We build stations that centre and grip flat panels on conveyor lines. For them we need an enclosed, belt-driven linear axis on which two sliders close on each other in mirror motion.

1. Volume: 300 a year, all of one length and layout.
2. Travel: 600 mm for each slider at 1 m/s and 2.5 m/s², strokes back to back. When closed, the sliders' centres are no more than 180 mm apart.
3. Load: 5 kg on each slider, axis lying flat, with the load's centre of mass up to 20 mm above the mounting face.
4. Positions repeat within ±0.1 mm. The sliders have no play from 10 to 35 °C.
5. Life: 5,000 km for each slider. Our line staff must be able to lubricate it without dismantling.
6. Board dust and chips fall on the axis. Guides and belt stay covered at every slider position.
7. Room: 1,850 mm long, 90 mm from bed to tool face, and 55 mm to each side of the centreline. Over 150 mm at one end, one side is free out to 180 mm.
8. Our beds have M5 threads in two rows 66 mm apart: 15 pairs at 100 mm pitch and one pair 50 mm further on. Each tool is held by six M5 screws, in two rows 65 mm apart at 37.5 mm pitch.
9. It takes our stock 200 W servo: 60 mm flange, 50 mm pilot, four M5 on a 70 mm circle, shaft 14 x 30 mm, 0.64 N m rated and 1.9 N m peak. Its rotor has 0.43 kg cm², and the load may have 30 times that.
10. Home and both travel limits are signalled at 24 V. A broken signal wire must stop the axis. A runaway at full speed and load must end without damage.
11. Mass: at most 15 kg with motor, so that one fitter can lift it.
12. The maker is a machining shop for linear units. It has one guideway grinder, and press tools don't pay at this volume.

---

**What the motor can pull**

The motor's torque and permitted inertia set the pulley. With 20 teeth of 3 mm, one turn moves the belt 60 mm, so 1 m/s is 1,000 rpm. The pitch radius is 9.55 mm, which gives 0.64 / 0.00955 = 67 N rated and 199 N peak.

Two loads of 5 kg, two sliders of about 0.9 kg and the belt make 11.9 kg. At the motor that is 11.9 x 0.955² = 10.9 kg cm², or 25 times the rotor. A pulley of 24 teeth would bring it to 36 times, over the limit of 30. With 16 teeth the groove roots lie at a radius of 6.0 mm, and the keyway, which reaches 6.4 mm, would break into them. So it is 20 teeth, coupled 1:1 without a reducer.

**One loop, two directions**

The two runs of a belt loop move in opposite directions. Slider A is clamped to the upper run and slider B to the lower one, so mirror motion needs no second drive. The belt is HTD 3M, 15 mm wide, with steel cords. It is an open length whose two ends are clamped to slider A, so it can be threaded through the finished base. Each clamp holds seven teeth and is keyed in a cross slot, so its screws don't carry the belt's pull.

At peak force each slider takes about 100 N. The strand from slider A to the drive pulley suffers most with the sliders open, when the three strands measure 92, 1,536 and 1,451 mm: it can lose (1,536 x 100 + 1,451 x 200) / 3,079 = 144 N. I set each to 120 N, and the wheels see 240 N. That is enough for normal strokes, where 87 N in all costs it 63 N, but at peak it goes slack. The tension must go above 144 N, also at 10 °C, and drag and bearings be worked out again before release.

**Ball tracks inside the base**

A bought rail 15 mm wide would fit, but its ball rows are only about as far apart as the rail is wide. Hardened raceways in the base's inner walls put the rows 47 mm apart within an 80 mm body, so a sideways tilt loads them about a third as hard. Each slider has a case-hardened block, 72 x 46 x 19 mm, with two loops of 44 balls of 4 mm. The price is that we grind the guide ourselves.

Ready-ground raceways pressed into their seats won't do. A seat may be 0.1 mm off, and the preload is 0.018 mm. So the raceways go in with 0.3 mm of stock on each flank. The base is then bolted down on its feet, and one wheel grinds both tracks in one holding. That keeps the gauge even within 0.003 mm each way along a base. Balls in steps of 0.001 mm match each slider to its half of the base.

Warmth sets the preload. The 57 mm of aluminium between the raceways' backs outgrows the steel by 57 x 11.7e-6 = 0.00067 mm/K. At 35 °C that takes 0.010 mm; unevenness and ball steps take 0.0044 mm, and 0.0036 mm is left. More preload would cost drag in the cold.

**A lid that lets two sliders through**

Even with 180 mm between the closed sliders' centres, a bellows between them would have to fold from 1,245 mm to 45 mm. I use a stainless strip, 54 x 0.15 mm, held on the wall tops by magnetic strips. It arches over acetal guides inside each slider. The arch is drawn with an even radius of 84 mm, so the strip sees 193,000 x 0.15 / (2 x 84) = 172 MPa. Even a curve twice as tight, at 344 MPa, stays below the 500 MPa or so that hard-rolled 301 stands in repeated bending. A lip in each end cap lays it down again.

**Drive end and idler end**

The pulley's axis lies across the base, so the motor goes straight out into the free side room. Folding it back along the base would take a second belt stage. The drive shaft has two 6000 bearings of its own, and a double-disc coupling rated 5 N m keeps belt pull off the motor. Bending at the keyseat, counting only the 8.2 mm left there, is 240 x 31 / 4 / 54 = 34 MPa. Tripled for the notch it is 102 MPa, of about 240 MPa that 303 stands in fatigue, which leaves room for more belt tension.

The idler also has 20 teeth, because the toothed side of the belt runs on it. It turns on three 686 bearings in a block that two bolts draw toward the far plate and a screw jams, all from outside.

**When the controller lets go**

The limits trip 1 mm past the stroke, and bumpers touch at 1.5 to 2 mm. At peak force the axis needs about 30 mm to stop from 1 m/s, so the limits can't brake it. Soft limits in the controller must do that, and the bumpers take a runaway. A loaded slider brings ½ x 5.9 x 1² = 3.0 J; I take 3.3 J, which leaves room for its share of the belt and the turning parts. A bumper 20 mm long would have 4.3 mm of squeeze before steel meets steel, and take an estimated 3.7 J in it. That is only a tenth in hand, and a motor still driving at its peak adds 199 / 2 x 0.0043 = 0.4 J to each, which would use it up.

So the bumpers are 23 mm long, with 7.3 mm of squeeze. The estimate makes the short one 400 N/mm stiff, and the longer nose brings that to 340 N/mm. At the outer end slider A touches 0.5 mm before slider B and stops after 5.0 mm. By then the two bumpers can take ½ x 340 x (5.0² + 4.5²) = 7,700 N mm, or 7.7 J, where sliders and motor bring 2 x 3.3 + 199 x 0.005 = 7.6 J. At half that stiffness they would still stop in 7.1 mm.

Slider A starts with its end cap 9.5 mm from the drive plate, so the cap is 3.0 mm clear at that stop. Only after the full 7.3 mm do steel screw heads land on the plate's spigot, with the cap still 0.7 mm clear.

**Three hundred a year**

Base and slider tables are extruded, because their long slots, ledges and trough come free with the profile. End plates, housings and belt clamps are milled from 6061-T6. Covers, brackets and the flag are laser-cut from 304, which needs no press tool. The small acetal pieces are moulded: each axis takes eight turn pieces and four end caps, enough to carry a mould.

**Sensors and leads**

One flag on slider A trips three slot sensors, so nothing on the sliders is wired. The sensors conduct while the beam is clear, so a broken lead reads as a limit. Their leads run along the base's flank to plugs at the motor end; the inner limit's lead lies in the side slot for part of its way.

**Assembly and service**

1. Press in the raceways, roll the base's beads over them, grind, gauge and wash.
2. Add magnets, centre stop and sensors.
3. Build each slider with its matched balls, and slide one in from each end.
4. Bolt on the drive end, slide in the idler, thread the belt and clamp it from above.
5. Fit the far plate and tension the belt.
6. Fit coupling and motor, then strip, caps and covers.

Grease goes in through a nipple on each side of each slider.

**Check against the brief**

1. Volume: the chosen processes suit it, but 300 bases and 600 ball blocks a year share one grinder, whose hours have yet to be worked out.
2. Travel and speed: met, with 600 mm, 1 m/s at a third of rated motor speed, and 159 mm between centres when closed. With the rotor's inertia counted as 0.5 kg, acceleration needs 12.4 x 2.5 = 31 N. With an estimated mean drag of 56 N at 5 °C, the root mean square is √(56² + 0.8 x 31²) = 62 N of 67, so strokes back to back are to be tested, at the higher belt tension.
3. Load: to be tested, with the runaway stop as the worst case.
4. No play: to be tested. By calculation 0.0036 mm of preload is left at 35 °C and play begins just over 40 °C, but errors in measuring the gauges come off that. Repeatability: to be tested.
5. Life: an estimated 6,500 km for the guide at its tightest place at 5 °C; guide and belt are to be tested. Greasing from outside: met.
6. Cover: the strip closes the slot outside the sliders. Inside them it is lifted, and a gap of 1 mm stays between table and base, so dust tightness is to be tested.
7. Room: met, with 1,638 mm long, 77.5 mm high, 46 mm to the sensor side and 163 mm to the motor's end. The plugs leave at most 25 mm of the 150 mm for the cabinet's cables, so their leads may have to be turned aside.
8. Bed and tool holes: met, with rows 66 mm apart below and 65 mm above. Three bed screws lie under sensor brackets, which must come off first.
9. Motor: met, at 25 times the rotor's inertia, of 30 allowed, with a 50 mm register, M5 on 70 mm and a 14 mm coupling bore.
10. Signals: met for both limits; for the home sensor, the controller must also stop on a signal that it doesn't expect. Runaway: to be tested with the motor driving. By calculation the bumpers stop it in 5.0 of their 7.3 mm with the motor still at its peak, but their stiffness is an estimate.
11. Mass: estimated at 12 kg, to be weighed.
12. Maker's limits: met for tooling, with one grinding set-up for each base and no press tools; the grinder's hours are open, as under 1.

Matched balls have a cost in service: a slider belongs to its own half of its own base and can't be swapped without measuring.

design.py (build123d, millimetres) builds the pieces and their assembly, and ends with product, the parts list, where each made piece names the folder of its shop programs. Its other words: bodies: what moves as one, the first standing still; joins: how the copies of a body hold; joints: a tree, each at 0 in the pose drawn; couples: gears, screws, belts and cables; cables: drawn only; order: each copy with the way it comes from, and how far; show: about six seconds of the product at work; stands: false if it is held, hung or bolted down; mounted: what a wall, door or bench holds; bends: pressed aside as the other moves; yearly: how many are made in a year; spec: the ratings, loads, sizes and flows of such a product; drives: what moves each axis; tools: tool points with their payload; tolerances: datums, sizes and fits that matter, by piece. Part 1 of 3:

FILE: design.py
"""Enclosed belt axis, 80 wide: two sliders on embedded raceways close on each other by 600 mm each, driven by one 200 W servo.

x runs along the base from its drive end, y across toward the motor, z up from the underside.
"""

import math

from build123d import *


# ---------------------------------------------------------------- threads and holes
PITCH = {2.5: 0.45, 3: 0.5, 4: 0.7, 5: 0.8, 8: 1.25}  # ISO 261 coarse
TAP_DRILL = {2.5: 2.05, 3: 2.5, 4: 3.3, 5: 4.2, 8: 6.8}
CLEAR = {2.5: 2.9, 3: 3.4, 4: 4.5, 5: 5.5}  # ISO 273 medium
RUN_OUT = 3  # pitches of drilled hole under a blind thread
M4_CBORE, M3_SINK = 8, 6.72  # for ISO 4762 and ISO 10642 heads
DOWEL_D, DOWEL_L, DOWEL_HOLE = 4, 10, 5  # ISO 2338
DOWEL_PRESS_D, DOWEL_SLIP_D = 3.98, 4.03  # reamed in the piece that holds the pins, and in the one that goes over them
EDGE, BREAK = 0.5, 0.4  # chamfers of lead-ins, and of outside edges
SIDES = (-1, 1)
UP, DOWN, AHEAD, BACK, LEFT, RIGHT = (0, 0, 1), (0, 0, -1), (1, 0, 0), (-1, 0, 0), (0, 1, 0), (0, -1, 0)

# ---------------------------------------------------------------- base
BASE_L, BASE_W, BASE_H = 1540, 80, 63
LEDGE_Z, LEDGE_CHAMFER = 36, 1.5
WALL_W, BAND_W, BAND_Z = 54, 57, 53.5
RECESS_Z, RECESS_DEEP = (9, 22.5), 0.7
SOLE_W, SOLE_RELIEF = 40, 0.5  # relief between the two feet
FLOOR_Z, FLOOR_CORNER, CAVITY_W = 7, 1, 48  # the inside of the profile
HEAD_W, MOUTH_W, LIP_T = 46, 39, 3  # wall heads and the slot between them
NUT_SLOT_Z, NUT_MOUTH, NUT_LIP = 58.3, 3.4, 1.2
NUT_ROOM_H, NUT_ROOM_DEEP = 5.8, 2.8  # takes DIN 562 M3 square nuts
MAGNET_Y, MAGNET_W, MAGNET_T = 22.2, 3, 1
MOUNT_ROWS, MOUNT_FIRST, MOUNT_PITCH, MOUNT_COUNT, MOUNT_LAST = 66, 25, 100, 15, 50
MOUNT_X = [MOUNT_FIRST + k * MOUNT_PITCH for k in range(MOUNT_COUNT)]
MOUNT_X.append(MOUNT_X[-1] + MOUNT_LAST)
MOUNT_HOLES = [(x, s * MOUNT_ROWS / 2) for x in MOUNT_X for s in SIDES]  # for M5
END_SCREWS = [(s * 33.5, z) for s in SIDES for z in (7, 30)]
END_THREAD = 11

# ---------------------------------------------------------------- ball guide, all of it
BALL_D, BALLS_IN_LOOP = 4, 44
BALL_Y, BALL_Z, TURN_R = 23.5, 17.5, 6
TURN_Y, RETURN_Y = BALL_Y - TURN_R, BALL_Y - 2 * TURN_R
# The raceways go into the base with their tracks unground. One wheel then grinds both in one holding, so the seats have no share in the gauge.
TRACK_STOCK, SEAT_PLACE = 0.3, 0.1  # on each flank until then; how far a seat may be off, across and up
GAUGE, GAUGE_SIZE, GAUGE_EVEN, TRACK_RA = 2 * BALL_Y, 0.01, 0.003, 0.2  # it strays so far each way from base to base, and along one base
BALL_STEP, BALL_STEPS = 0.001, 6  # ISO 3290 G10 ball gauges, so many each side of the nominal size; they match each ball block to its base
GOTHIC_SHIFT = 0.28  # four-point contact at 45 degrees, on open flanks of 0.6 ball diameters' radius: small contact patches keep the drag low
PRELOAD = 0.018  # the interference over the whole gauge at 20 C, enough to stay free of play at 40 C
GOTHIC_R = BALL_D / 2 + math.sqrt(2) * (GOTHIC_SHIFT - PRELOAD / 8)
CHANNEL_D = 4.3
ENTRY_L, BLOCK_FLARE, RACE_FLARE = 3, 0.3, 0.5  # each groove opens in a slim taper at its ends
RACE_L, RACE_H, RACE_T, RACE_PRESS = BASE_L - 1, 8, 4.5, 0.03
RACE_BEVEL, BEAD_W, BEAD_H = 0.8, 1.2, 0.55
ROOT_SLOT_W, ROOT_SLOT_DEEP = 1.8, 3.5  # in the raceway's root, from the balls' centres: room for the scoops' keels and the retaining wire
BLOCK_L, BLOCK_W, BLOCK_H = 72, 46, 19
BLOCK_TOP = BALL_Z + BLOCK_H / 2
BLOCK_SCREWS = [(a * 20, b * TURN_Y) for a in SIDES for b in SIDES]
BLOCK_DOWELS = [(0, s * TURN_Y) for s in SIDES]
BLOCK_CBORE_DEEP, BLOCK_GREASE_D, LEG_THREAD = 4.5, 2.5, 12
TURN_T, TURN_H, TURN_BACK, TURN_BOSS_D, TURN_SCREW_Z, TURN_THREAD = 10, 8.4, 10, 6.4, 6, 8.5
TURN_HOLE = 3.2
TURN_SCREWS = [(a * TURN_Y, b * TURN_SCREW_Z) for a in SIDES for b in SIDES]
SCOOP_D, SCOOP_FROM = 3.5, 4
KEEL_W, KEEL_OUT, KEEL_FROM, KEEL_DRAFT = 1.2, 2.4, 1.5, 0.5  # its tip lies outside the balls' line, so they meet the turn's wall and no edge
WIRE_D, WIRE_R, HOOK_HOLE = 0.8, 1.2, 1.3
WIRE_Y, HOOK_Y = BALL_Y + KEEL_OUT + WIRE_D / 2, TURN_Y + (HOOK_HOLE - WIRE_D) / 2
GUIDE_R, GUIDE_H, GUIDE_PLAY = TURN_R - CHANNEL_D / 2, 6.5, 0.05
GUIDE_PEG_HOLE, GUIDE_PEG_L, GUIDE_PEG_PLAY = 2.5, 2, 0.2
CORE_Y, CORE_W, CORE_H, CORE_DEEP = -7, 3.2, 5.4, 2.6
DRAFT = 1
WIPER_T, WIPER_H, WIPER_LIP_D, WIPER_PLATE_T, WIPER_PLATE_W = 1.5, 18.4, 4.2, 1.21, 45
WIPER_X = BLOCK_L / 2 + TURN_T
HOOK_X = WIPER_X + WIPER_T + WIPER_PLATE_T + WIRE_R
BUMPER_D, BUMPER_NOSE_D, BUMPER_L, BUMPER_PLAY = 14, 12, 23, 0.4
BUMPER_X = BLOCK_L / 2 + BUMPER_L

# ---------------------------------------------------------------- sliders
STROKE, SLIDER_A_X, SLIDER_B_X = 600, 77, 1436  # the belt's teeth place the sliders in steps of 3
MIDDLE_X = (SLIDER_A_X + SLIDER_B_X) / 2
# Past the stroke the limit trips, then the bumpers touch. A runaway at full speed and load, with the motor still driving, takes 5.0 of their 7.3 of squeeze.
# After all 7.3 the steel screw heads beside the bumper land on the drive plate's spigot, with the end cap still 0.7 clear of the plate.
LIMIT_PAST, REAR_GAP, STOP_GAP = 1, 1.5, 2  # to the limits, the drive plate's spigot, and the centre stop or stop bolt
TABLE_L, TABLE_W, WING_Z, TABLE_Z, PAD_Z = 94, 80, 64, 75.5, 77.5
PAD_L, PAD_W, PAD_PITCH, PAD_ROWS = 17, 12, 37.5, 65
PAD_X = [k * PAD_PITCH for k in (-1, 0, 1)]
PAD_HOLES = [(x, s * PAD_ROWS / 2) for x in PAD_X for s in SIDES]  # M5 for the payload
COVER_T, COVER_GAP = 0.91, 0.3
COVER_SCREWS = [(a * PAD_PITCH / 2, b * PAD_ROWS / 2) for a in SIDES for b in SIDES]
NOTCH_X, NOTCH_Z, NOTCH_DEEP, SMALL_R = (-17, 9), 71, 2, 1.6  # side recess for flag and grease nipple
SIDE_HOLE_Z, FLAG_SCREW_X, FLAG_THREAD, GREASE_X, NIPPLE_THREAD = 67.5, 4.5, 6, -12.5, 5
GREASE_CROSS_L, GREASE_DROP_D, GREASE_DROP_L = 29, 4, 39.5  # in from the nipple and down the leg to the return bore
TROUGH_W, BRIDGE_Z, TERRACE_Z, POCKET_R = 55, 70, 53, 4.2  # the strip's way through the table
BRIDGE_TOP_L, BRIDGE_STEP = 31, 1.5  # the bridge steps down at both ends, so that the strip lies on its guides alone
NECK_W, SHOULDER_Z, LEGS_W, LEGS_L = 37, 56, 44, 90
TUNNEL_W, ROOF_Z = 17, 53.4  # the belt's way; it lies open from above on both sides of the bridge
CAP_L, CAP_END_W, CAP_END_H, CAP_R, CAP_WALL = 20.5, 70, 6, 5, 2
CAP_H = TABLE_Z - WING_Z
CAP_MOUTH_W, CAP_MOUTH_H = 56, 1.5
CAP_LIP_X, CAP_LIP_T, CAP_LIP_W, CAP_LIP_DROP, CAP_SHUT_OFF = 9.5, 1.5, 53, 0.55, 3  # the lip lays the strip down
KEY_X, KEY_L, KEY_Y, KEY_PLAY = 25.5, 5, 32, 0.2  # the cap's tongue is keyed in under the cover
SLIDE_BAR_X, SLIDE_BAR_L, SLIDE_BAR_W, SLIDE_BAR_H = 8, 50, 4, 2.6
PEG_Y, PEG_HOLE, PEG_PLAY, PEG_L = 15, 3, 0.2, 5  # longer than the guide can lift under strip and cover

# ---------------------------------------------------------------- sealing strip
STRIP_W = 54
STRIP_T = 0.15
ARCH_HALF, ARCH_RISE = 57, 10  # where it springs over a slider
ARCH_ANGLE = math.degrees(2 * math.atan(ARCH_RISE / ARCH_HALF))
ARCH_R = ARCH_HALF / 2 / math.sin(math.radians(ARCH_ANGLE))
STRIP_CLAMP_L, STRIP_CLAMP_W, STRIP_CLAMP_R, STRIP_SCREW_Y = 10, 50, 2, 15
STRIP_SCREWS = [(x, s * STRIP_SCREW_Y) for x in (STRIP_CLAMP_L / 2, BASE_L - STRIP_CLAMP_L / 2) for s in SIDES]

# ---------------------------------------------------------------- end plates and stop
PLATE_T, PLATE_W, PLATE_FOOT, PLATE_LEDGE_Z, PLATE_CORNER, PLATE_R = 13, 79, 1, 36.5, 1, 2.5
DRIVE_PLATE_H, PLATE_CBORE_DEEP = 71.5, 6
TONGUE_T, SPIGOT_TOP, SPIGOT_PLAY, FAR_SPIGOT_L = 6, 26, 0.15, 4
DRIVE_SPIGOT_L = SLIDER_A_X - BUMPER_X - REAR_GAP  # it is slider A's outer stop
NUT_ENTRY_L, NUT_ENTRY_Y = 7, BAND_W / 2 - NUT_LIP - NUT_ROOM_DEEP
BELT_WINDOW_W, BELT_WINDOW_H, WINDOW_R = 19, 25, 4.2
HOUSING_SCREWS = [(s * 17, z) for s in SIDES for z in (20, 50)]
HOUSING_DOWELS = [(s * 20, 35) for s in SIDES]
STOP_W, STOP_H, STOP_SCREW_X, STOP_SEAT = 16, 18, 12, 10
STOP_L = SLIDER_B_X - SLIDER_A_X - 2 * (STROKE + BUMPER_X + STOP_GAP)
STOP_BOLT_D, STOP_BOLT_L, STOP_BOLT_AF, STOP_HEAD_H, STOP_NUT_H = 8, 50, 13, 5.3, 6.8  # slider B's outer stop, set in the far plate

# ---------------------------------------------------------------- belt and wheels: HTD 3M, 15 wide
BELT_PITCH, BELT_W, PULLEY_TEETH = 3, 15, 20
LEAD = BELT_PITCH * PULLEY_TEETH
PITCH_R = LEAD / 2 / math.pi
PULLEY_R = PITCH_R - 0.38
BELT_BACK, BELT_TOOTH_H, BELT_TOOTH_ROOT, BELT_TOOTH_TIP = 1.23, 1.17, 1.7, 0.8
GROOVE_W, GROOVE_DEEP, GROOVE_FLARE = 1.9, 1.28, 0.4
AXIS_X, AXIS_Z, WHEEL_CENTRES = -44.5, 41.5, 1554
IDLER_X = AXIS_X + WHEEL_CENTRES
CLAMP_X, CLAMP_TEETH, CLAMP_W, CLAMP_T, CLAMP_SCREW_Y, CLAMP_THREAD = 30, 7, 29, 6.5, 11.5, 9
CLAMP_L = CLAMP_TEETH * BELT_PITCH
BELT_SQUEEZE = 0.1  # every clamp closes metal on metal, and leaves the belt's back this much thinner
LAND_H = BELT_BACK - BELT_SQUEEZE
CLAMP_SEAT_L, CLAMP_SEAT_Z = CLAMP_L + 0.1, AXIS_Z + PULLEY_R + LAND_H - CLAMP_T  # a cross slot in the table's legs keys each clamp
BRIDGE_L = 2 * CLAMP_X - CLAMP_SEAT_L
BACK_PLATE_T, SADDLE_H, SADDLE_W, REST_T, REST_THREAD, REST_SUNK = 1.9, 16, 16.5, 4.2, 5.5, 0.1
SADDLE_FOOT_H = CLAMP_SEAT_Z - (AXIS_Z - PULLEY_R)
PULLEY_W, FLANGE_D, FLANGE_T, FLANGE_FLARE, FLANGE_L, HUB_D = 16, 22, 1, 1.5, 3.5, 13
SHAFT_D, SHAFT_Y, COLLAR_T, SLIP = 10, (-22.5, 49.5), 2, 0.01
SEAT_D, PULLEY_BORE = 10.01, 10.02  # the upper limit of k6, and a push fit over it
KEY_W, DRIVE_KEY_L, KEYSEAT_DEEP, KEYWAY_DEEP = 3, 12, 1.8, 1.4  # DIN 6885 A 3 x 3
DRIVE_BEARING, IDLER_BEARING = (10, 26, 8, 15.1), (6, 13, 5, 8.2)  # 6000 and 686: bore, outside, width, inner ring
DRIVE_CLIP, IDLER_CLIP, CLIP_PLAY = (7, 14, 0.9), (5, 11, 0.7), 0.05  # DIN 6799: groove, outside, thickness
BEARING_Y = PULLEY_W / 2 + FLANGE_L + DRIVE_BEARING[2]
IDLER_SHOULDER_D, IDLER_ROW, IDLER_PRESS = 11.8, 3, 0.01
IDLER_HUB_D, IDLER_FLANGE_BORE, RIM_BORE, RIM_D, RIM_H = 15.4, 15.5, 13.8, 16.6, 0.5  # the hubs' rims are rolled over the flanges
IDLER_SHAFT_L, SPACER_D, SPACER_L, SPACER_PLAY = 45, 8, 2.9, 0.1
FORK_X, FORK_W, FORK_TOP, FORK_GAP, FORK_FLOOR, FORK_BACK, FORK_CLIP_PLAY = (-8.5, 22.5), 40, 48, 21, 28.5, 15.5, 0.2
UNDERPASS_W, UNDERPASS_TOP = 17, 26  # the block straddles the stop bolt
TENSION_Y, TENSION_THREAD, TENSION_CBORE_DEEP, LOCK_SCREW_L = 15, 14, 4.5, 20  # the block can be set 4 each way

# ---------------------------------------------------------------- drive housings and motor
HOUSING_L, HOUSING_W, FRAME = 63, 54, 60
OPENING_D, OPENING_DEEP = 20, 4
SHOULDER_D, END_FLOAT, PILOT_PLAY, PILOT_BORE = 23, 0.3, 0.03, 22
BELL_L, FRAME_CORNER = 59, 3.5
BELL_BORE, BELL_FLOOR, BELL_SCREW, BELL_THREAD = 48, 5, 14, 12.5
BELL_SCREWS = [(a * BELL_SCREW, b * BELL_SCREW) for a in SIDES for b in SIDES]
ACCESS_W, ACCESS_L, ACCESS_R, ACCESS_T, ACCESS_SCREW_Y, ACCESS_GAP = 36, 51, 3, 1.21, 20.5, 0.2
ACCESS_WINDOW_W, ACCESS_WINDOW_L = 28, 35
MOTOR_Y = HOUSING_W / 2 + BELL_L
MOTOR_SPIGOT_D, MOTOR_SPIGOT_L, MOTOR_PCD, MOTOR_SHAFT_D, MOTOR_SHAFT_L = 50, 3, 70, 14, 30  # 60 mm servo flange
MOTOR_BOLT = MOTOR_PCD / 2 * math.cos(math.radians(45))
MOTOR_SCREWS = [(a * MOTOR_BOLT, b * MOTOR_BOLT) for a in SIDES for b in SIDES]
MOTOR_THREAD, REGISTER_DEEP = 11, 4
MOTOR_FLANGE_T, MOTOR_BODY_L, MOTOR_L, MOTOR_FLAT, SCALLOP, ENCODER_FLAT, ENCODER_D = 7, 59, 77, 39, 4.3, 25, 57
MOTOR_HOLE, TIE_BOSS_D, TIE_HEAD_D, TIE_HEAD_H, TIE_PITCH = 5.8, 7, 4.8, 2.5, (32, 54)
POWER_BASE, POWER_BLOCK = (4, (27, 45), (-8, 19.5)), (10.5, (32, 40.5), (-2.5, 14))  # height over the case, y from the flange, z from the axis
ENCODER_BASE, ENCODER_BLOCK = (2.5, (54, MOTOR_L), (-24.5, 5.5)), (8.5, (58.5, 73.5), (-20.5, -2))
ENCODER_SLOPE, ENCODER_FOOT, ENCODER_BEVEL = (3, 11), (8, (-19, 0)), 1.5
ROTOR_D, ROTOR_Y, ROTOR_END, AIR_GAP = 36, (14, 46), 56, 0.4  # the high-inertia rotor, 0.43 kg cm2: full payload is 25 times that, of 30 allowed
COUPLING_D, COUPLING_HUB, COUPLING_L, DISC_GAP, DISC_BORE = 34, 12, 38, 3, 14.5
COUPLING_Y = MOTOR_Y - (BELL_L + COUPLING_L) / 2
DISC_T, SPACER_STEP, SLIT_W, SLIT_L, PINCH_Y, PINCH_X = 0.8, 3, 1, 8, 11.5, 4

# ---------------------------------------------------------------- sensors
BRACKET_L, BRACKET_T, BRACKET_R, BRACKET_H, SHELF_W, SHELF_Z = 52, 1.52, 1.6, 18.3, 17.5, 44.5
BRACKET_SCREW_X, SHELF_HOLE_X, SENSOR_SCREW_PITCH = 22.5, (-22.5, -2.5, 22.5), 7
FLAG_W, FLAG_T, FLAG_Z, FLAG_R = 15, 1.21, (53.5, 70.7), 1
FLAG_Y = TABLE_W / 2 - NOTCH_DEEP + FLAG_T / 2
SHELF_HOLES = [(x, BAND_W / 2 - FLAG_Y + s * SENSOR_SCREW_PITCH / 2) for x in SHELF_HOLE_X for s in SIDES]
SENSOR_W, SENSOR_H, SENSOR_TAB_T, SENSOR_SLOT_W, SENSOR_SLOT_DEEP = 13.6, 15.5, 3, 5, 9
SENSOR_TAB_X, SENSOR_FORK_X, SENSOR_END, SENSOR_HOLE, LAMP = -3, (3.5, 10.5), 18, 3.5, (2, 4, 0.6)
BEAM_X, BRACKET_PITCH = -SHELF_HOLE_X[0] - sum(SENSOR_FORK_X) / 2, 52.5  # from a bracket's middle to its sensor's beam, and to the next bracket
LIMIT_REACH = LIMIT_PAST + FLAG_W / 2 + BEAM_X
BRACKET_X = (SLIDER_A_X - LIMIT_REACH, SLIDER_A_X - LIMIT_REACH + BRACKET_PITCH, SLIDER_A_X + STROKE + LIMIT_REACH)
PIN_X, PIN_Z, PIN_W, PIN_T, PIN_PITCH, CONTACT_GRIP = (16, 24), 3, 0.8, 0.5, 2.54, 0.06

# ---------------------------------------------------------------- leads and plugs
LEAD_D, MOTOR_LEAD_D, BEND_RATIO = 2.4, 5, 3
SOCKET_W, SOCKET_H, SOCKET_END = 11.6, 4, 26
M8_PLUG, M12_PLUG = (8, 9.6, 32), (12, 15, 45)  # IEC 61076-2: thread, body, length
EARTH_AT, EARTH_THREAD, LUG_D, LUG_T, LUG_L = (FRAME / 2, 30, -15), 6.5, 8, 0.8, 12  # on the coupling housing
CLIP_W, CLIP_L, CLIP_H, CLIP_WALL, CLIP_SLIT, CLIP_X = 10.4, 8, 4.6, 1, 1.6, (58, 685)
CLIMBS, WALL_CLIP_ALONG, WALL_CLIP_Z = ((MOUNT_X[6], -1), (MOUNT_X[1], 1)), 55, 46  # from these mounting holes, and this way, a lead climbs through a clip to the side slot
PLUG_X, SENSOR_PLUG_Y, MOTOR_PLUG_Y = -5, (47, 58, 69), (95, 115)


# ================================================================ shared features
def holes(mouths, facing, d, depth):
    """Cuts a hole at each mouth, into a face that looks along `facing`."""
    with Locations(*[Plane(origin=p, z_dir=facing) for p in mouths]):
        Cylinder(d / 2, depth, align=(Align.CENTER, Align.CENTER, Align.MAX), mode=Mode.SUBTRACT)


def tapped(mouths, facing, size, depth):
    """A blind thread with its drilled run-out."""
    holes(mouths, facing, size, depth)
    holes(mouths, facing, TAP_DRILL[size], depth + RUN_OUT * PITCH[size])


def lead_in(mouths, facing, d, size=EDGE):
    with Locations(*[Plane(origin=p, z_dir=facing) for p in mouths]):
        Cone(d / 2, d / 2 + size, size, align=(Align.CENTER, Align.CENTER, Align.MAX), mode=Mode.SUBTRACT)


def slab(x, y, z, mode=Mode.ADD):
    """A box between two values on each axis."""
    with Locations((min(x), min(y), min(z))):
        Box(abs(x[1] - x[0]), abs(y[1] - y[0]), abs(z[1] - z[0]), align=Align.MIN, mode=mode)


def about(width, centre=0):
    return centre - width / 2, centre + width / 2


def both_halves(half):
    """A symmetric outline from its right half, drawn upward."""
    return [*half, *[(-u, v) for u, v in reversed(half)]]


def across(y):
    """The sketch plane at y; it extrudes toward -y."""
    return Plane.XZ.offset(-y)


def turned(outline):
    """A piece of revolution about z from (radius, z) points."""
    with BuildPart() as piece:
        with BuildSketch(Plane.XZ):
            Polygon(*outline, align=None)
        revolve(axis=Axis.Z)
    return piece.part


def ball_groove(length, y, opens, flare):
    """The room of a gothic groove along x, for a ball at y; it opens toward the side `opens`. Its ends flare, so that the balls take up their preload gently."""
    def section(radius):
        with BuildSketch(Plane.YZ.offset(-length / 2)) as arch:
            with Locations((y + opens * GOTHIC_SHIFT, GOTHIC_SHIFT)):
                Circle(radius)
            with Locations((y + opens * GOTHIC_SHIFT, -GOTHIC_SHIFT)):
                Circle(radius, mode=Mode.INTERSECT)
        return arch.sketch

    track, mouth = section(GOTHIC_R), section(GOTHIC_R + flare)
    with BuildPart() as groove:
        extrude(mouth, amount=2 * ENTRY_L, taper=math.degrees(math.atan(flare / ENTRY_L)))
        mirror(about=Plane.YZ)
        extrude(track, amount=length)
    return groove.part


# ================================================================ base and what is fixed in it
def base_section(rolled=True, stock=0):
    """The profile as (y, z). It leaves the die with stock on its feet and in the raceway seats, and with a bead beside each that is later rolled over the raceway's bevel."""
    side, wall, band, cavity, head, mouth = BASE_W / 2, WALL_W / 2, BAND_W / 2, CAVITY_W / 2, HEAD_W / 2, MOUTH_W / 2
    nut_low, nut_high = about(NUT_ROOM_H, NUT_SLOT_Z)
    gap_low, gap_high = about(NUT_MOUTH, NUT_SLOT_Z)
    nut_front, nut_back = band - NUT_LIP, band - NUT_LIP - NUT_ROOM_DEEP
    magnet_in, magnet_out = about(MAGNET_W, MAGNET_Y)
    seat_low, seat_high = about(RACE_H - 2 * stock, BALL_Z)
    seat_back, lip = cavity + RACE_T - stock, BASE_H - LIP_T
    bead = [(cavity, RACE_H / 2 + BEAD_W), (cavity - BEAD_H, RACE_H / 2 + BEAD_W / 4), (cavity, RACE_H / 2 - stock)]
    edge = [(cavity, RACE_H / 2 - RACE_BEVEL), (cavity + RACE_BEVEL, RACE_H / 2)] if rolled else bead
    return both_halves([
        (SOLE_W / 2, SOLE_RELIEF), (SOLE_W / 2 + SOLE_RELIEF + stock, -stock), (side, -stock),
        (side, RECESS_Z[0]), (side - RECESS_DEEP, RECESS_Z[0] + RECESS_DEEP), (side - RECESS_DEEP, RECESS_Z[1] - RECESS_DEEP), (side, RECESS_Z[1]),
        (side, LEDGE_Z - LEDGE_CHAMFER), (side - LEDGE_CHAMFER, LEDGE_Z), (wall, LEDGE_Z), (wall, BAND_Z), (band, BAND_Z),
        (band, gap_low), (nut_front, gap_low), (nut_front, nut_low), (nut_back, nut_low),
        (nut_back, nut_high), (nut_front, nut_high), (nut_front, gap_high), (band, gap_high), (band, BASE_H),
        (magnet_out, BASE_H), (magnet_out, BASE_H - MAGNET_T), (magnet_in, BASE_H - MAGNET_T), (magnet_in, BASE_H),
        (mouth, BASE_H), (mouth, lip), (head - FLOOR_CORNER, lip), (head, lip - FLOOR_CORNER), (head, BAND_Z), (cavity, BAND_Z - (cavity - head)),
        *[(y, BALL_Z + z) for y, z in edge], (seat_back, seat_high), (seat_back, seat_low), *[(y, BALL_Z - z) for y, z in reversed(edge)],
        (cavity, FLOOR_Z + FLOOR_CORNER), (cavity - FLOOR_CORNER, FLOOR_Z)])


STOP_SCREWS = [(MIDDLE_X + s * STOP_SCREW_X, 0) for s in SIDES]


def make_base(rolled=True):
    with BuildPart() as base:
        with BuildSketch(Plane.YZ):
            Polygon(*base_section(rolled), align=None)
        extrude(amount=BASE_L, dir=AHEAD)
        holes([(x, y, LEDGE_Z) for x, y in MOUNT_HOLES], UP, CLEAR[5], LEDGE_Z)
        for x, facing in ((0, BACK), (BASE_L, AHEAD)):
            tapped([(x, y, z) for y, z in END_SCREWS], facing, 4, END_THREAD)
        holes([(x, y, FLOOR_Z) for x, y in STOP_SCREWS], UP, 4, FLOOR_Z)  # for the centre stop
    return base.part


RACE_FACE = CAVITY_W / 2 - BALL_Y


def make_raceway():
    """Its origin is the centre of the balls; its back looks toward +y."""
    groove = ball_groove(RACE_L, 0, -1, RACE_FLARE)
    with BuildPart() as raceway:
        with BuildSketch(Plane.YZ) as section:
            with Locations((RACE_FACE, 0)):
                Rectangle(RACE_T, RACE_H + RACE_PRESS, align=(Align.MIN, Align.CENTER))
            chamfer(section.vertices().group_by(Axis.X)[0], RACE_BEVEL)
            chamfer(section.vertices().group_by(Axis.X)[-1], BREAK)  # leads it into its seat
        extrude(amount=RACE_L / 2, both=True)
        add(groove, mode=Mode.SUBTRACT)
        slab(about(RACE_L), (0, ROOT_SLOT_DEEP), about(ROOT_SLOT_W), Mode.SUBTRACT)
    return raceway.part


def make_magnetic_strip():
    with BuildPart() as magnet:
        slab(about(RACE_L), about(MAGNET_W - 0.1), (0, MAGNET_T))
    return magnet.part


def make_centre_stop():
    with BuildPart() as stop:
        slab(about(STOP_L), about(STOP_W), (0, STOP_H))
        mouths = [(s * STOP_SCREW_X, 0, STOP_H) for s in SIDES]
        holes(mouths, UP, CLEAR[4], STOP_H)
        holes(mouths, UP, M4_CBORE, STOP_H - STOP_SEAT)
    return stop.part


def make_sealing_strip():
    """Flat when free; each slider springs it into an arch."""
    turn = math.radians(ARCH_ANGLE)
    with BuildPart() as strip:
        with BuildSketch(Plane.XZ):
            with BuildLine():
                for lift in about(STRIP_T):
                    x, z = 0, STRIP_T / 2 + lift
                    for centre in (SLIDER_A_X, SLIDER_B_X):
                        run, rise = ARCH_HALF / 2 + lift * math.sin(turn), STRIP_T / 2 + ARCH_RISE / 2 + lift * math.cos(turn)
                        Line((x, z), (centre - ARCH_HALF, z))
                        RadiusArc((centre - ARCH_HALF, z), (centre - run, rise), lift - ARCH_R)
                        RadiusArc((centre - run, rise), (centre + run, rise), ARCH_R + lift)
                        RadiusArc((centre + run, rise), (centre + ARCH_HALF, z), lift - ARCH_R)
                        x = centre + ARCH_HALF
                    Line((x, z), (BASE_L, z))
                for x in (0, BASE_L):
                    Line((x, 0), (x, STRIP_T))
            make_face()
        extrude(amount=STRIP_W / 2, both=True)
        holes([(x, y, STRIP_T) for x, y in STRIP_SCREWS], UP, CLEAR[3], STRIP_T)
    return strip.part


def make_strip_clamp():
    with BuildPart() as clamp:
        with BuildSketch():
            RectangleRounded(STRIP_CLAMP_L, STRIP_CLAMP_W, STRIP_CLAMP_R)
            with GridLocations(1, 2 * STRIP_SCREW_Y, 1, 2):
                Circle(CLEAR[3] / 2, mode=Mode.SUBTRACT)
        extrude(amount=COVER_T)
    return clamp.part


# ================================================================ end plates: x = 0 is the face on the base, the base lies toward +x
def plate_outline(wall, top, band):
    side, c = PLATE_W / 2, PLATE_CORNER
    step = [(wall, BAND_Z - (band - wall)), (band, BAND_Z)] if band > wall else []
    with BuildSketch(Plane.YZ) as outline:
        Polygon(*both_halves([(side - c, PLATE_FOOT), (side, PLATE_FOOT + c), (side, PLATE_LEDGE_Z - c), (side - c, PLATE_LEDGE_Z),
                              (wall, PLATE_LEDGE_Z), *step, (band, top - c), (band - c, top)]), align=None)
        fillet([v for v in outline.vertices() if abs(abs(v.X) - wall) < 0.01 and v.Y < BAND_Z], PLATE_R)  # the cutter's corner
    return outline.sketch


SPIGOT_HALF, SPIGOT_FOOT, TONGUE_W = CAVITY_W / 2 - SPIGOT_PLAY, FLOOR_Z + SPIGOT_PLAY, MOUTH_W - 4 * SPIGOT_PLAY
SPIGOT_OUTLINE = both_halves([(SPIGOT_HALF - 2, SPIGOT_FOOT), (SPIGOT_HALF, SPIGOT_FOOT + 2), (SPIGOT_HALF, SPIGOT_TOP)])


def end_plate(outline, spigot_l):
    """What both plates share: a spigot into the base, a tongue under the strip and four counterbores."""
    with BuildPart() as plate:
        extrude(outline, amount=PLATE_T, dir=BACK)
        chamfer(plate.faces().sort_by(Axis.X)[0].edges(), BREAK)
        with BuildSketch(Plane.YZ):
            Polygon(*SPIGOT_OUTLINE, align=None)
        extrude(amount=spigot_l, dir=AHEAD)
        chamfer(plate.faces().sort_by(Axis.X)[-1].edges(), BREAK)
        slab((0, STRIP_CLAMP_L), about(TONGUE_W), (BASE_H - TONGUE_T, BASE_H))
        holes([(STRIP_CLAMP_L / 2, s * STRIP_SCREW_Y, BASE_H) for s in SIDES], UP, 3, TONGUE_T)
        mouths = [(-PLATE_T, y, z) for y, z in END_SCREWS]
        holes(mouths, BACK, CLEAR[4], PLATE_T)
        holes(mouths, BACK, M4_CBORE, PLATE_CBORE_DEEP)
    return plate.part


def make_drive_plate():
    blank = end_plate(plate_outline(BAND_W / 2, DRIVE_PLATE_H, BAND_W / 2), DRIVE_SPIGOT_L)
    with BuildPart() as plate:
        add(blank)
        with BuildSketch(Plane.YZ):
            with Locations((0, AXIS_Z)):
                RectangleRounded(BELT_WINDOW_W, BELT_WINDOW_H, WINDOW_R)
        extrude(amount=-PLATE_T, mode=Mode.SUBTRACT)
        mouths = [(DRIVE_SPIGOT_L, y, z) for y, z in HOUSING_SCREWS]
        holes(mouths, AHEAD, CLEAR[4], DRIVE_SPIGOT_L + PLATE_T)
        holes(mouths, AHEAD, M4_CBORE, DRIVE_SPIGOT_L + PLATE_CBORE_DEEP)
        dowels = [(-PLATE_T, y, z) for y, z in HOUSING_DOWELS]
        holes(dowels, BACK, DOWEL_SLIP_D, DOWEL_HOLE + 1)
        lead_in(dowels, BACK, DOWEL_D)
    return plate.part


def make_far_plate():
    blank = end_plate(plate_outline(WALL_W / 2, BASE_H, BAND_W / 2), FAR_SPIGOT_L)
    with BuildPart() as plate:
        add(blank)
        with BuildSketch(Plane.YZ):  # nuts are fed into the side slots here
            with Locations([(s * (NUT_ENTRY_Y + NUT_ROOM_H), NUT_SLOT_Z) for s in SIDES]):
                RectangleRounded(2 * NUT_ROOM_H, NUT_ROOM_H, SMALL_R)
        extrude(amount=-NUT_ENTRY_L, mode=Mode.SUBTRACT)
        mouths = [(-PLATE_T, s * TENSION_Y, AXIS_Z) for s in SIDES]  # for the tension bolts
        holes(mouths, BACK, CLEAR[4], PLATE_T)
        holes(mouths, BACK, M4_CBORE, TENSION_CBORE_DEEP)
        holes([(-PLATE_T, 0, AXIS_Z)], BACK, 5, PLATE_T)  # for the lock screw
        holes([(-PLATE_T, 0, BALL_Z)], BACK, STOP_BOLT_D, PLATE_T + FAR_SPIGOT_L)  # for the stop bolt
    return plate.part


# ================================================================ drive: the origins lie on the motor's axis
def make_pulley_housing():
    side = HOUSING_W / 2
    with BuildPart() as housing:
        Box(HOUSING_L, HOUSING_W, FRAME)
        chamfer(housing.edges(), BREAK)
        holes([(0, side, 0)], LEFT, DRIVE_BEARING[1], side + BEARING_Y)
        holes([(0, side, 0)], LEFT, SHOULDER_D, HOUSING_W - OPENING_DEEP)
        holes([(0, side, 0)], LEFT, OPENING_D, HOUSING_W)
        lead_in([(0, side, 0)], LEFT, DRIVE_BEARING[1])
        with BuildSketch(Plane.YZ):
            RectangleRounded(BELT_WINDOW_W, BELT_WINDOW_H, WINDOW_R)
        extrude(amount=HOUSING_L / 2, mode=Mode.SUBTRACT)
        tapped([(x, side, z) for x, z in BELL_SCREWS], LEFT, 4, BELL_THREAD)
        tapped([(HOUSING_L / 2, y, z - AXIS_Z) for y, z in HOUSING_SCREWS], AHEAD, 4, END_THREAD)
        holes([(HOUSING_L / 2, y, z - AXIS_Z) for y, z in HOUSING_DOWELS], AHEAD, DOWEL_PRESS_D, DOWEL_HOLE + 1)
    return housing.part


PILOT_L = HOUSING_W / 2 - BEARING_Y - END_FLOAT
ACCESS_SCREWS = [(0, BELL_L / 2 + s * ACCESS_SCREW_Y) for s in SIDES]


def make_coupling_housing():
    """y = 0 lies on the pulley housing; its pilot keeps the outer bearing in."""
    top = FRAME / 2
    with BuildPart() as bell:
        with BuildSketch(across(0)) as square:
            Rectangle(FRAME, FRAME)
            chamfer(square.vertices(), FRAME_CORNER)
        extrude(amount=-BELL_L)
        with BuildSketch(across(0)):
            Circle((DRIVE_BEARING[1] - PILOT_PLAY) / 2)
        extrude(amount=PILOT_L)
        chamfer(bell.faces().sort_by(Axis.Y)[0].edges(), BREAK)
        mouth = [(0, BELL_L, 0)]
        holes(mouth, LEFT, PILOT_BORE, BELL_L + PILOT_L)
        holes(mouth, LEFT, BELL_BORE, BELL_L - BELL_FLOOR)
        holes(mouth, LEFT, MOTOR_SPIGOT_D, REGISTER_DEEP)
        lead_in(mouth, LEFT, MOTOR_SPIGOT_D)
        holes([(x, 0, z) for x, z in BELL_SCREWS], RIGHT, CLEAR[4], BELL_FLOOR)
        tapped([(x, BELL_L, z) for x, z in MOTOR_SCREWS], LEFT, 5, MOTOR_THREAD)
        tapped([EARTH_AT], AHEAD, 4, EARTH_THREAD)
        with BuildSketch(Plane.XY.offset(top)):
            with Locations((0, BELL_L / 2)):
                RectangleRounded(ACCESS_W + 2 * ACCESS_GAP, ACCESS_L + 2 * ACCESS_GAP, ACCESS_R + ACCESS_GAP)
        extrude(amount=-ACCESS_T, mode=Mode.SUBTRACT)
        with BuildSketch(Plane.XY.offset(top)):
            with Locations((0, BELL_L / 2)):
                RectangleRounded(ACCESS_WINDOW_W, ACCESS_WINDOW_L, WINDOW_R)
        extrude(amount=-top, mode=Mode.SUBTRACT)
        holes([(x, y, top) for x, y in ACCESS_SCREWS], UP, 3, top / 2)
    return bell.part


def make_access_cover():
    with BuildPart() as cover:
        with BuildSketch():
            RectangleRounded(ACCESS_W, ACCESS_L, ACCESS_R)
            with GridLocations(1, 2 * ACCESS_SCREW_Y, 1, 2):
                Circle(CLEAR[3] / 2, mode=Mode.SUBTRACT)
        extrude(amount=ACCESS_T)
    return cover.part


DRIVE_GROOVE = (-BEARING_Y - DRIVE_CLIP[2] - 3 * CLIP_PLAY, -BEARING_Y - 2 * CLIP_PLAY)


def make_drive_shaft():
    """z = 0 is the middle of the belt."""
    r, seat, (start, end), groove = SHAFT_D / 2, SEAT_D / 2, SHAFT_Y, DRIVE_CLIP[0] / 2
    blank = turned([(0, start), (seat - EDGE, start), (seat, start + EDGE), (seat, DRIVE_GROOVE[0]), (groove, DRIVE_GROOVE[0]), (groove, DRIVE_GROOVE[1]), (seat, DRIVE_GROOVE[1]),
                    (seat, BEARING_Y), (HUB_D / 2, BEARING_Y), (HUB_D / 2, BEARING_Y + COLLAR_T), (r, BEARING_Y + COLLAR_T), (r, end - EDGE), (r - EDGE, end), (0, end)])
    with BuildPart() as shaft:
        add(blank)
        with BuildSketch(Plane.YZ.offset(r - KEYSEAT_DEEP)):
            SlotOverall(DRIVE_KEY_L, KEY_W, rotation=90)
        extrude(amount=r, mode=Mode.SUBTRACT)
    return shaft.part


def toothed_bar():
    """The section of 20-tooth HTD 3M pulley bar."""
    centre = PULLEY_R - GROOVE_DEEP + GROOVE_W / 2
    with BuildSketch() as bar:
        Circle(PULLEY_R)
        with PolarLocations(centre, PULLEY_TEETH, start_angle=180 / PULLEY_TEETH):
            Circle(GROOVE_W / 2, mode=Mode.SUBTRACT)
            Polygon((0, -GROOVE_W / 2), (1, -GROOVE_W / 2 - GROOVE_FLARE), (1, GROOVE_W / 2 + GROOVE_FLARE), (0, GROOVE_W / 2), align=None, mode=Mode.SUBTRACT)
    return bar.sketch


def make_drive_pulley():
    with BuildPart() as pulley:
        extrude(toothed_bar(), amount=PULLEY_W / 2, both=True)
        holes([(0, 0, PULLEY_W / 2)], UP, PULLEY_BORE, PULLEY_W)
        lead_in([(0, 0, PULLEY_W / 2)], UP, PULLEY_BORE)
        lead_in([(0, 0, -PULLEY_W / 2)], DOWN, PULLEY_BORE)
        slab((0, SHAFT_D / 2 + KEYWAY_DEEP), about(KEY_W), about(PULLEY_W), Mode.SUBTRACT)
    return pulley.part


def make_pulley_flange():
    """Guides the belt, and spaces the pulley from a bearing's inner ring."""
    bore, rim = (SHAFT_D + SPACER_PLAY) / 2, FLANGE_D / 2
    return turned([(bore, 0), (rim - FLANGE_FLARE, 0), (rim, FLANGE_T / 4), (rim, FLANGE_T), (HUB_D / 2, FLANGE_T), (HUB_D / 2, FLANGE_L), (bore, FLANGE_L)])


# ================================================================ idler
IDLER_HALF, IDLER_SEAT = PULLEY_W / 2 + FLANGE_T, IDLER_ROW * IDLER_BEARING[2] / 2
UNROLLED_H = RIM_H * (RIM_D ** 2 - RIM_BORE ** 2) / (IDLER_HUB_D ** 2 - RIM_BORE ** 2)
IDLER_GROOVE = (FORK_W / 2 + FORK_CLIP_PLAY, FORK_W / 2 + FORK_CLIP_PLAY + IDLER_CLIP[2] + CLIP_PLAY)


def make_idler(rolled=True):
    """Toothed like the drive pulley. The rim of each hub stands straight until it is rolled over its flange."""
    seat, hub, teeth, inside = (IDLER_BEARING[1] - IDLER_PRESS) / 2, IDLER_HUB_D / 2, PULLEY_W / 2, RIM_BORE / 2
    rim, high = (RIM_D / 2, RIM_H) if rolled else (hub, UNROLLED_H)
    with BuildPart() as idler:
        extrude(toothed_bar(), amount=teeth, both=True)
        with BuildSketch(Plane.XZ):
            Polygon((0, teeth), (hub, teeth), (hub, IDLER_HALF), *[(rim, IDLER_HALF)] * rolled, (rim, IDLER_HALF + high), (inside, IDLER_HALF + high),
                    (inside, IDLER_HALF), (0, IDLER_HALF), align=None)
            mirror(about=Plane.XZ)
        revolve(axis=Axis.Z)
        mouth = [(0, 0, IDLER_HALF)]
        holes(mouth, UP, IDLER_SHOULDER_D, 2 * IDLER_HALF)
        holes(mouth, UP, 2 * seat, IDLER_HALF + IDLER_SEAT)
        lead_in(mouth, UP, 2 * seat, inside - seat)
    return idler.part


def make_idler_flange():
    """z = 0 lies on the ends of the teeth."""
    bore, rim = IDLER_FLANGE_BORE / 2, FLANGE_D / 2
    return turned([(bore, 0), (rim - FLANGE_FLARE, 0), (rim, FLANGE_T / 4), (rim, FLANGE_T), (bore, FLANGE_T)])


def make_idler_shaft():
    r, groove, end = (IDLER_BEARING[0] - SLIP) / 2, IDLER_CLIP[0] / 2, IDLER_SHAFT_L / 2
    half = [(r, IDLER_GROOVE[0]), (groove, IDLER_GROOVE[0]), (groove, IDLER_GROOVE[1]), (r, IDLER_GROOVE[1]), (r, end - EDGE), (r - EDGE, end), (0, end)]
    return turned([*[(radius, -z) for radius, z in reversed(half)], *half])


def make_idler_spacer():
    bore = (IDLER_BEARING[0] + SPACER_PLAY) / 2
    return turned([(bore, 0), (SPACER_D / 2, 0), (SPACER_D / 2, SPACER_L), (bore, SPACER_L)])


def make_tension_block():
    """Two bolts draw it toward the far plate, and a screw between them jams it there. x = 0 is the idler's axis, z = 0 the base's underside."""
    with BuildPart() as fork:
        slab(FORK_X, about(FORK_W), (FLOOR_Z, FORK_TOP))
        with BuildSketch(Plane.XY.offset(FORK_FLOOR)):
            RectangleRounded(2 * FORK_BACK, FORK_GAP, POCKET_R)
        extrude(amount=FORK_TOP - FORK_FLOOR, mode=Mode.SUBTRACT)
        slab(FORK_X, about(UNDERPASS_W), (FLOOR_Z, UNDERPASS_TOP), Mode.SUBTRACT)
        holes([(0, FORK_W / 2, AXIS_Z)], LEFT, IDLER_BEARING[0], FORK_W)
        tapped([(FORK_X[1], s * TENSION_Y, AXIS_Z) for s in SIDES], AHEAD, 4, TENSION_THREAD)
    return fork.part


# ================================================================ slider
def make_ball_block():
    """Its origin is the middle of the ball plane."""
    top, end = BLOCK_H / 2, BLOCK_L / 2
    grooves = [ball_groove(BLOCK_L, s * BALL_Y, s, BLOCK_FLARE) for s in SIDES]
    with BuildPart() as block:
        Box(BLOCK_L, BLOCK_W, BLOCK_H)
        add(grooves, mode=Mode.SUBTRACT)
        for s, facing in zip(SIDES, (BACK, AHEAD)):
            holes([(end, s * RETURN_Y, 0)], AHEAD, CHANNEL_D, BLOCK_L)
            tapped([(s * end, y, z) for y, z in TURN_SCREWS], facing, 3, TURN_THREAD)
            holes([(s * end, k * TURN_Y, 0) for k in SIDES], facing, GUIDE_PEG_HOLE, GUIDE_PEG_L + 1)
        tapped([(s * CLAMP_X, 0, top) for s in SIDES], UP, 3, REST_THREAD)  # for the belt rest
        mouths = [(x, y, -top) for x, y in BLOCK_SCREWS]
        holes(mouths, DOWN, CLEAR[4], BLOCK_H)
        holes(mouths, DOWN, M4_CBORE, BLOCK_CBORE_DEEP)
        holes([(x, y, top) for x, y in BLOCK_DOWELS], UP, DOWEL_PRESS_D, DOWEL_HOLE + 1)
        holes([(GREASE_X, s * RETURN_Y, top) for s in SIDES], UP, BLOCK_GREASE_D, top)
    return block.part


def turn_core():
    """The room that is cored out of a turn piece's thick corner."""
    with BuildPart() as core:
        with BuildSketch(Plane.YZ.offset(TURN_T)):
            with Locations((CORE_Y, 0)):
                RectangleRounded(CORE_W, CORE_H, 1)
        extrude(amount=-CORE_DEEP, taper=DRAFT)
    return core.part

def make_turn_piece():
    """Scoops the balls out of the raceway and turns them into the return bore. x = 0 lies on the ball block, y = 0 on the turn's centre."""
    side, core = BLOCK_W / 2 - TURN_Y, turn_core()
    with BuildPart() as turn:
        with BuildSketch(Plane.YZ.offset(TURN_T)):
            with Locations((-TURN_BACK, 0)):
                Rectangle(TURN_BACK + side, TURN_H, align=(Align.MIN, Align.CENTER))
            SlotCenterToCenter(2 * TURN_SCREW_Z, TURN_BOSS_D, rotation=90)
            with Locations((TURN_R / 2, 0)):
                SlotCenterToCenter(TURN_R, SCOOP_D)
        extrude(amount=-TURN_T, taper=DRAFT)
        add(core, mode=Mode.SUBTRACT)
        slab((0, SCOOP_FROM), (side - EDGE / 5, side + BALL_D), about(CHANNEL_D), Mode.SUBTRACT)
        with BuildSketch(Plane.YZ.offset(TURN_T)):  # the keel runs in the raceway's root slot
            with Locations((TURN_R, 0)):
                Rectangle(KEEL_OUT, KEEL_W, align=(Align.MIN, Align.CENTER))
        extrude(amount=KEEL_FROM - TURN_T, taper=KEEL_DRAFT)
        with BuildSketch(Plane.XZ):
            with Locations((TURN_R, 0)):
                Circle(CHANNEL_D / 2)
            Rectangle(TURN_R, CHANNEL_D, align=(Align.MIN, Align.CENTER))
        revolve(axis=Axis.Z, mode=Mode.SUBTRACT)
        Cylinder(GUIDE_R + GUIDE_PLAY, GUIDE_H + 2 * GUIDE_PLAY, mode=Mode.SUBTRACT)
        with BuildSketch(Plane.YZ.offset(TURN_T)):
            with GridLocations(1, 2 * TURN_SCREW_Z, 1, 2):
                Circle(TURN_HOLE / 2)
        extrude(amount=-TURN_T, taper=-DRAFT, mode=Mode.SUBTRACT)
    return turn.part


def make_return_guide():
    """The inner wall of the turn; a peg sets it on the ball block."""
    with BuildPart() as guide:
        Cylinder(GUIDE_R, GUIDE_H)
        split(bisect_by=Plane.YZ)
        with BuildSketch(Plane.YZ):
            Circle((GUIDE_PEG_HOLE - GUIDE_PEG_PLAY) / 2)
        extrude(amount=-GUIDE_PEG_L, taper=DRAFT)
    return guide.part


def wiper_plate(width, thickness, bumper_d, lips):
    with BuildPart() as plate:
        with BuildSketch():
            RectangleRounded(width, WIPER_H, SMALL_R)
            if lips:
                SlotCenterToCenter(2 * BALL_Y, WIPER_LIP_D)
            else:
                with GridLocations(2 * TURN_Y, 1, 2, 1):
                    Circle(HOOK_HOLE / 2, mode=Mode.SUBTRACT)
            Circle((bumper_d + BUMPER_PLAY) / 2, mode=Mode.SUBTRACT)
            with Locations(TURN_SCREWS):
                Circle(CLEAR[3] / 2, mode=Mode.SUBTRACT)
        extrude(amount=thickness)
    return plate.part


def make_wiper():
    """Its lips are drawn free; the raceways' grooves squeeze them by 0.1."""
    return wiper_plate(BLOCK_W, WIPER_T, BUMPER_D, True)


def make_wiper_plate():
    return wiper_plate(WIPER_PLATE_W, WIPER_PLATE_T, BUMPER_NOSE_D, False)


def make_retaining_wire():
    """Keeps the loaded row in the ball block while the slider is out of the base. It lies on the keels, hooked into one wiper plate and sprung into the other."""
    tip = WIPER_X + WIPER_T
    with BuildPart() as wire:
        with BuildLine() as way:
            FilletPolyline((-tip, HOOK_Y), (-HOOK_X, HOOK_Y), (-HOOK_X, WIRE_Y), (HOOK_X, WIRE_Y), (HOOK_X, HOOK_Y), (tip, HOOK_Y), radius=WIRE_R)
        with BuildSketch(Plane(origin=(-tip, HOOK_Y, 0), z_dir=BACK)):
            Circle(WIRE_D / 2)
        sweep(path=way.wire())
    return wire.part


def make_bumper():
    """Urethane, 95 Shore A. It stands on the ball block, with its shoulder shut in behind the wiper plate."""
    body, nose, shoulder = BUMPER_D / 2, BUMPER_NOSE_D / 2, TURN_T + WIPER_T
    return turned([(0, 0), (body, 0), (body, shoulder), (nose, shoulder), (nose, BUMPER_L - EDGE), (nose - EDGE, BUMPER_L), (0, BUMPER_L)])


def table_section(stock=0):
    """The extruded profile as (y, z), with stock on its feet and its top."""
    foot, top = BLOCK_TOP - stock, PAD_Z + stock
    return both_halves([(TUNNEL_W / 2, ROOF_Z), (TUNNEL_W / 2, foot), (LEGS_W / 2, foot), (LEGS_W / 2, SHOULDER_Z), (NECK_W / 2, SHOULDER_Z), (NECK_W / 2, WING_Z),
                        (TABLE_W / 2, WING_Z), (TABLE_W / 2, top), (TROUGH_W / 2, top), (TROUGH_W / 2, BRIDGE_Z)])


PAD_Y = (TROUGH_W + PAD_W) / 2
CLAMP_SCREWS = [(a * CLAMP_X, b * CLAMP_SCREW_Y) for a in SIDES for b in SIDES]
PEG_HOLES = [(a * SLIDE_BAR_X, b * PEG_Y) for a in SIDES for b in SIDES]


def make_slider_table():
    """z = 0 is the base's underside."""
    end, notch_y = TABLE_L / 2, TABLE_W / 2 - NOTCH_DEEP
    with BuildPart() as table:
        with BuildSketch(Plane.YZ):
            Polygon(*table_section(), align=None)
        extrude(amount=end, both=True)
        with BuildSketch(Plane.XY.offset(TABLE_Z)):  # the six pads stand 2 proud
            Rectangle(TABLE_L, TABLE_W)
            with GridLocations(PAD_PITCH, 2 * PAD_Y, len(PAD_X), 2):
                Rectangle(PAD_L, PAD_W, mode=Mode.SUBTRACT)
        extrude(amount=PAD_Z - TABLE_Z, mode=Mode.SUBTRACT)
        for s, facing in zip(SIDES, (RIGHT, LEFT)):
            slab((s * LEGS_L / 2, s * end), about(LEGS_W), (BLOCK_TOP, TERRACE_Z), Mode.SUBTRACT)
            for length, floor in ((BRIDGE_L, TERRACE_Z), (BRIDGE_TOP_L, BRIDGE_Z - BRIDGE_STEP)):  # the strip dives past the bridge
                with BuildSketch(Plane.XY.offset(floor)):
                    with Locations((s * (length / 2 + end / 2), 0)):
                        RectangleRounded(end, TROUGH_W, POCKET_R)
                extrude(amount=BRIDGE_Z - floor, mode=Mode.SUBTRACT)
            slab(about(CLAMP_SEAT_L, s * CLAMP_X), about(LEGS_W), (CLAMP_SEAT_Z, TERRACE_Z), Mode.SUBTRACT)  # keys a belt clamp
            with BuildSketch(Plane.XY.offset(TABLE_Z)):  # seats for the cap's keys
                with Locations((s * KEY_X, 0)):
                    RectangleRounded(KEY_L + 2 * KEY_PLAY, 2 * (KEY_Y + KEY_PLAY), SMALL_R)
            extrude(amount=-CAP_WALL, mode=Mode.SUBTRACT)
            with BuildSketch(Plane.XY.offset(WING_Z)):  # side recess
                with Locations((sum(NOTCH_X) / 2, s * (notch_y + NOTCH_DEEP))):
                    RectangleRounded(NOTCH_X[1] - NOTCH_X[0], 2 * NOTCH_DEEP, SMALL_R)
            extrude(amount=NOTCH_Z - WING_Z, mode=Mode.SUBTRACT)
            tapped([(k * FLAG_SCREW_X, s * notch_y, SIDE_HOLE_Z) for k in SIDES], facing, 2.5, FLAG_THREAD)
            holes([(GREASE_X, s * notch_y, SIDE_HOLE_Z)], facing, 4, NIPPLE_THREAD)
            holes([(GREASE_X, s * notch_y, SIDE_HOLE_Z)], facing, TAP_DRILL[4], GREASE_CROSS_L)
            with Locations(Plane(origin=(GREASE_X, s * (notch_y - GREASE_CROSS_L), SIDE_HOLE_Z), z_dir=(0, -s, 0))):  # the drill's point
                Cone(TAP_DRILL[4] / 2, 0, 1, align=(Align.CENTER, Align.CENTER, Align.MIN), mode=Mode.SUBTRACT)
            holes([(GREASE_X, s * RETURN_Y, BLOCK_TOP)], DOWN, GREASE_DROP_D, GREASE_DROP_L)
        holes([(x, y, PAD_Z) for x, y in PAD_HOLES], UP, 5, PAD_Z - WING_Z)
        holes([(x, y, TABLE_Z) for x, y in COVER_SCREWS], UP, 3, TABLE_Z - WING_Z)
        holes([(x, y, BRIDGE_Z) for x, y in PEG_HOLES], UP, PEG_HOLE, PEG_L + 1)
        tapped([(x, y, CLAMP_SEAT_Z) for x, y in CLAMP_SCREWS], UP, 3, CLAMP_THREAD)
        tapped([(x, y, BLOCK_TOP) for x, y in BLOCK_SCREWS], DOWN, 4, LEG_THREAD)
        dowels = [(x, y, BLOCK_TOP) for x, y in BLOCK_DOWELS]
        holes(dowels, DOWN, DOWEL_SLIP_D, DOWEL_HOLE + 1)
        lead_in(dowels, DOWN, DOWEL_D)
    return table.part


def make_slider_cover():
    with BuildPart() as cover:
        with BuildSketch():
            Rectangle(TABLE_L, TROUGH_W - 2 * COVER_GAP)
            with GridLocations(PAD_PITCH, 1, 2, 1):
                RectangleRounded(PAD_PITCH - PAD_L - 2 * COVER_GAP, TABLE_W - 2 * COVER_GAP, EDGE)
            with Locations(COVER_SCREWS):
                Circle(CLEAR[3] / 2, mode=Mode.SUBTRACT)
        extrude(amount=COVER_T)
    return cover.part


def cap_body(wall):
    """The end cap's sloping wedge, or with a wall the room inside it."""
    taper, slope = (TABLE_W - CAP_END_W) / 2 / CAP_L, (CAP_H - CAP_END_H) / CAP_L
    half = lambda x: TABLE_W / 2 - taper * x - wall * math.hypot(1, taper)
    start, end = -1 - wall, CAP_L - wall
    with BuildPart() as body:
        with BuildSketch() as plan:
            Polygon((start, -half(start)), (end, -half(end)), (end, half(end)), (start, half(start)), align=None)
            fillet(plan.vertices().group_by(Axis.X)[-1], CAP_R - wall)
        extrude(amount=CAP_H, taper=DRAFT)
        split(bisect_by=Plane(origin=(0, 0, CAP_H - wall), z_dir=(slope, 0, 1)), keep=Keep.BOTTOM)
        if wall:
            fillet(body.faces().sort_by(Axis.Z)[-1].edges().sort_by(Axis.X)[1:], wall / 4)
        split(bisect_by=Plane.YZ)
    return body.part


CAP_ROOT_GAP = (CAP_H - CAP_WALL) * math.tan(math.radians(CAP_SHUT_OFF))


def make_end_cap():
    """x = 0 lies on the table's end, z = 0 on its underside."""
    outside, inside, key = cap_body(0), cap_body(CAP_WALL), KEY_X - TABLE_L / 2
    with BuildPart() as cap:
        add(outside)
        add(inside, mode=Mode.SUBTRACT)
        with BuildSketch(Plane.XZ):  # draft on the open end
            Polygon((0, 0), (CAP_ROOT_GAP, 0), (0, CAP_H - CAP_WALL), align=None)
        extrude(amount=TABLE_W, both=True, mode=Mode.SUBTRACT)
        slab((CAP_L - 2 * CAP_WALL, CAP_L), about(CAP_MOUTH_W), (0, CAP_MOUTH_H), Mode.SUBTRACT)
        with BuildSketch(Plane.XY.offset(CAP_END_H + CAP_WALL)):
            with Locations((CAP_LIP_X, 0)):
                Rectangle(CAP_LIP_T, CAP_LIP_W)
        extrude(amount=-(CAP_END_H + CAP_WALL + CAP_LIP_DROP), taper=DRAFT)
        fillet(cap.edges().group_by(Axis.Z)[0].filter_by(Axis.Y), EDGE)
        with BuildSketch(Plane.XY.offset(CAP_H)):
            Rectangle(-key, TROUGH_W - 3 * KEY_PLAY, align=(Align.MAX, Align.CENTER))
            with Locations((key, 0)):
                RectangleRounded(KEY_L, 2 * KEY_Y, SMALL_R)
        extrude(amount=-CAP_WALL)
    return cap.part


def make_strip_guide():
    r = SLIDE_BAR_W / 2
    with BuildPart() as bar:
        with BuildSketch(Plane.XZ):
            with BuildLine():
                Polyline((-r, SLIDE_BAR_H - r), (-r, 0), (r, 0), (r, SLIDE_BAR_H - r))
                ThreePointArc((r, SLIDE_BAR_H - r), (0, SLIDE_BAR_H), (-r, SLIDE_BAR_H - r))
            make_face()
        extrude(amount=SLIDE_BAR_L / 2, both=True)
        with GridLocations(1, 2 * PEG_Y, 1, 2):
            Cone((PEG_HOLE - 2 * PEG_PLAY) / 2, (PEG_HOLE - PEG_PLAY) / 2, PEG_L, align=(Align.CENTER, Align.CENTER, Align.MAX))
    return bar.part


CLAMP_GROOVES = [(k - CLAMP_TEETH // 2) * BELT_PITCH for k in range(CLAMP_TEETH)]


def belt_grooves():
    """The section of the grooves for the belt's teeth, under z = 0."""
    with BuildSketch(Plane.XZ) as grooves:
        with Locations([(x, 0) for x in CLAMP_GROOVES]):
            SlotOverall(2 * GROOVE_DEEP, GROOVE_W, rotation=90)
    return grooves.sketch
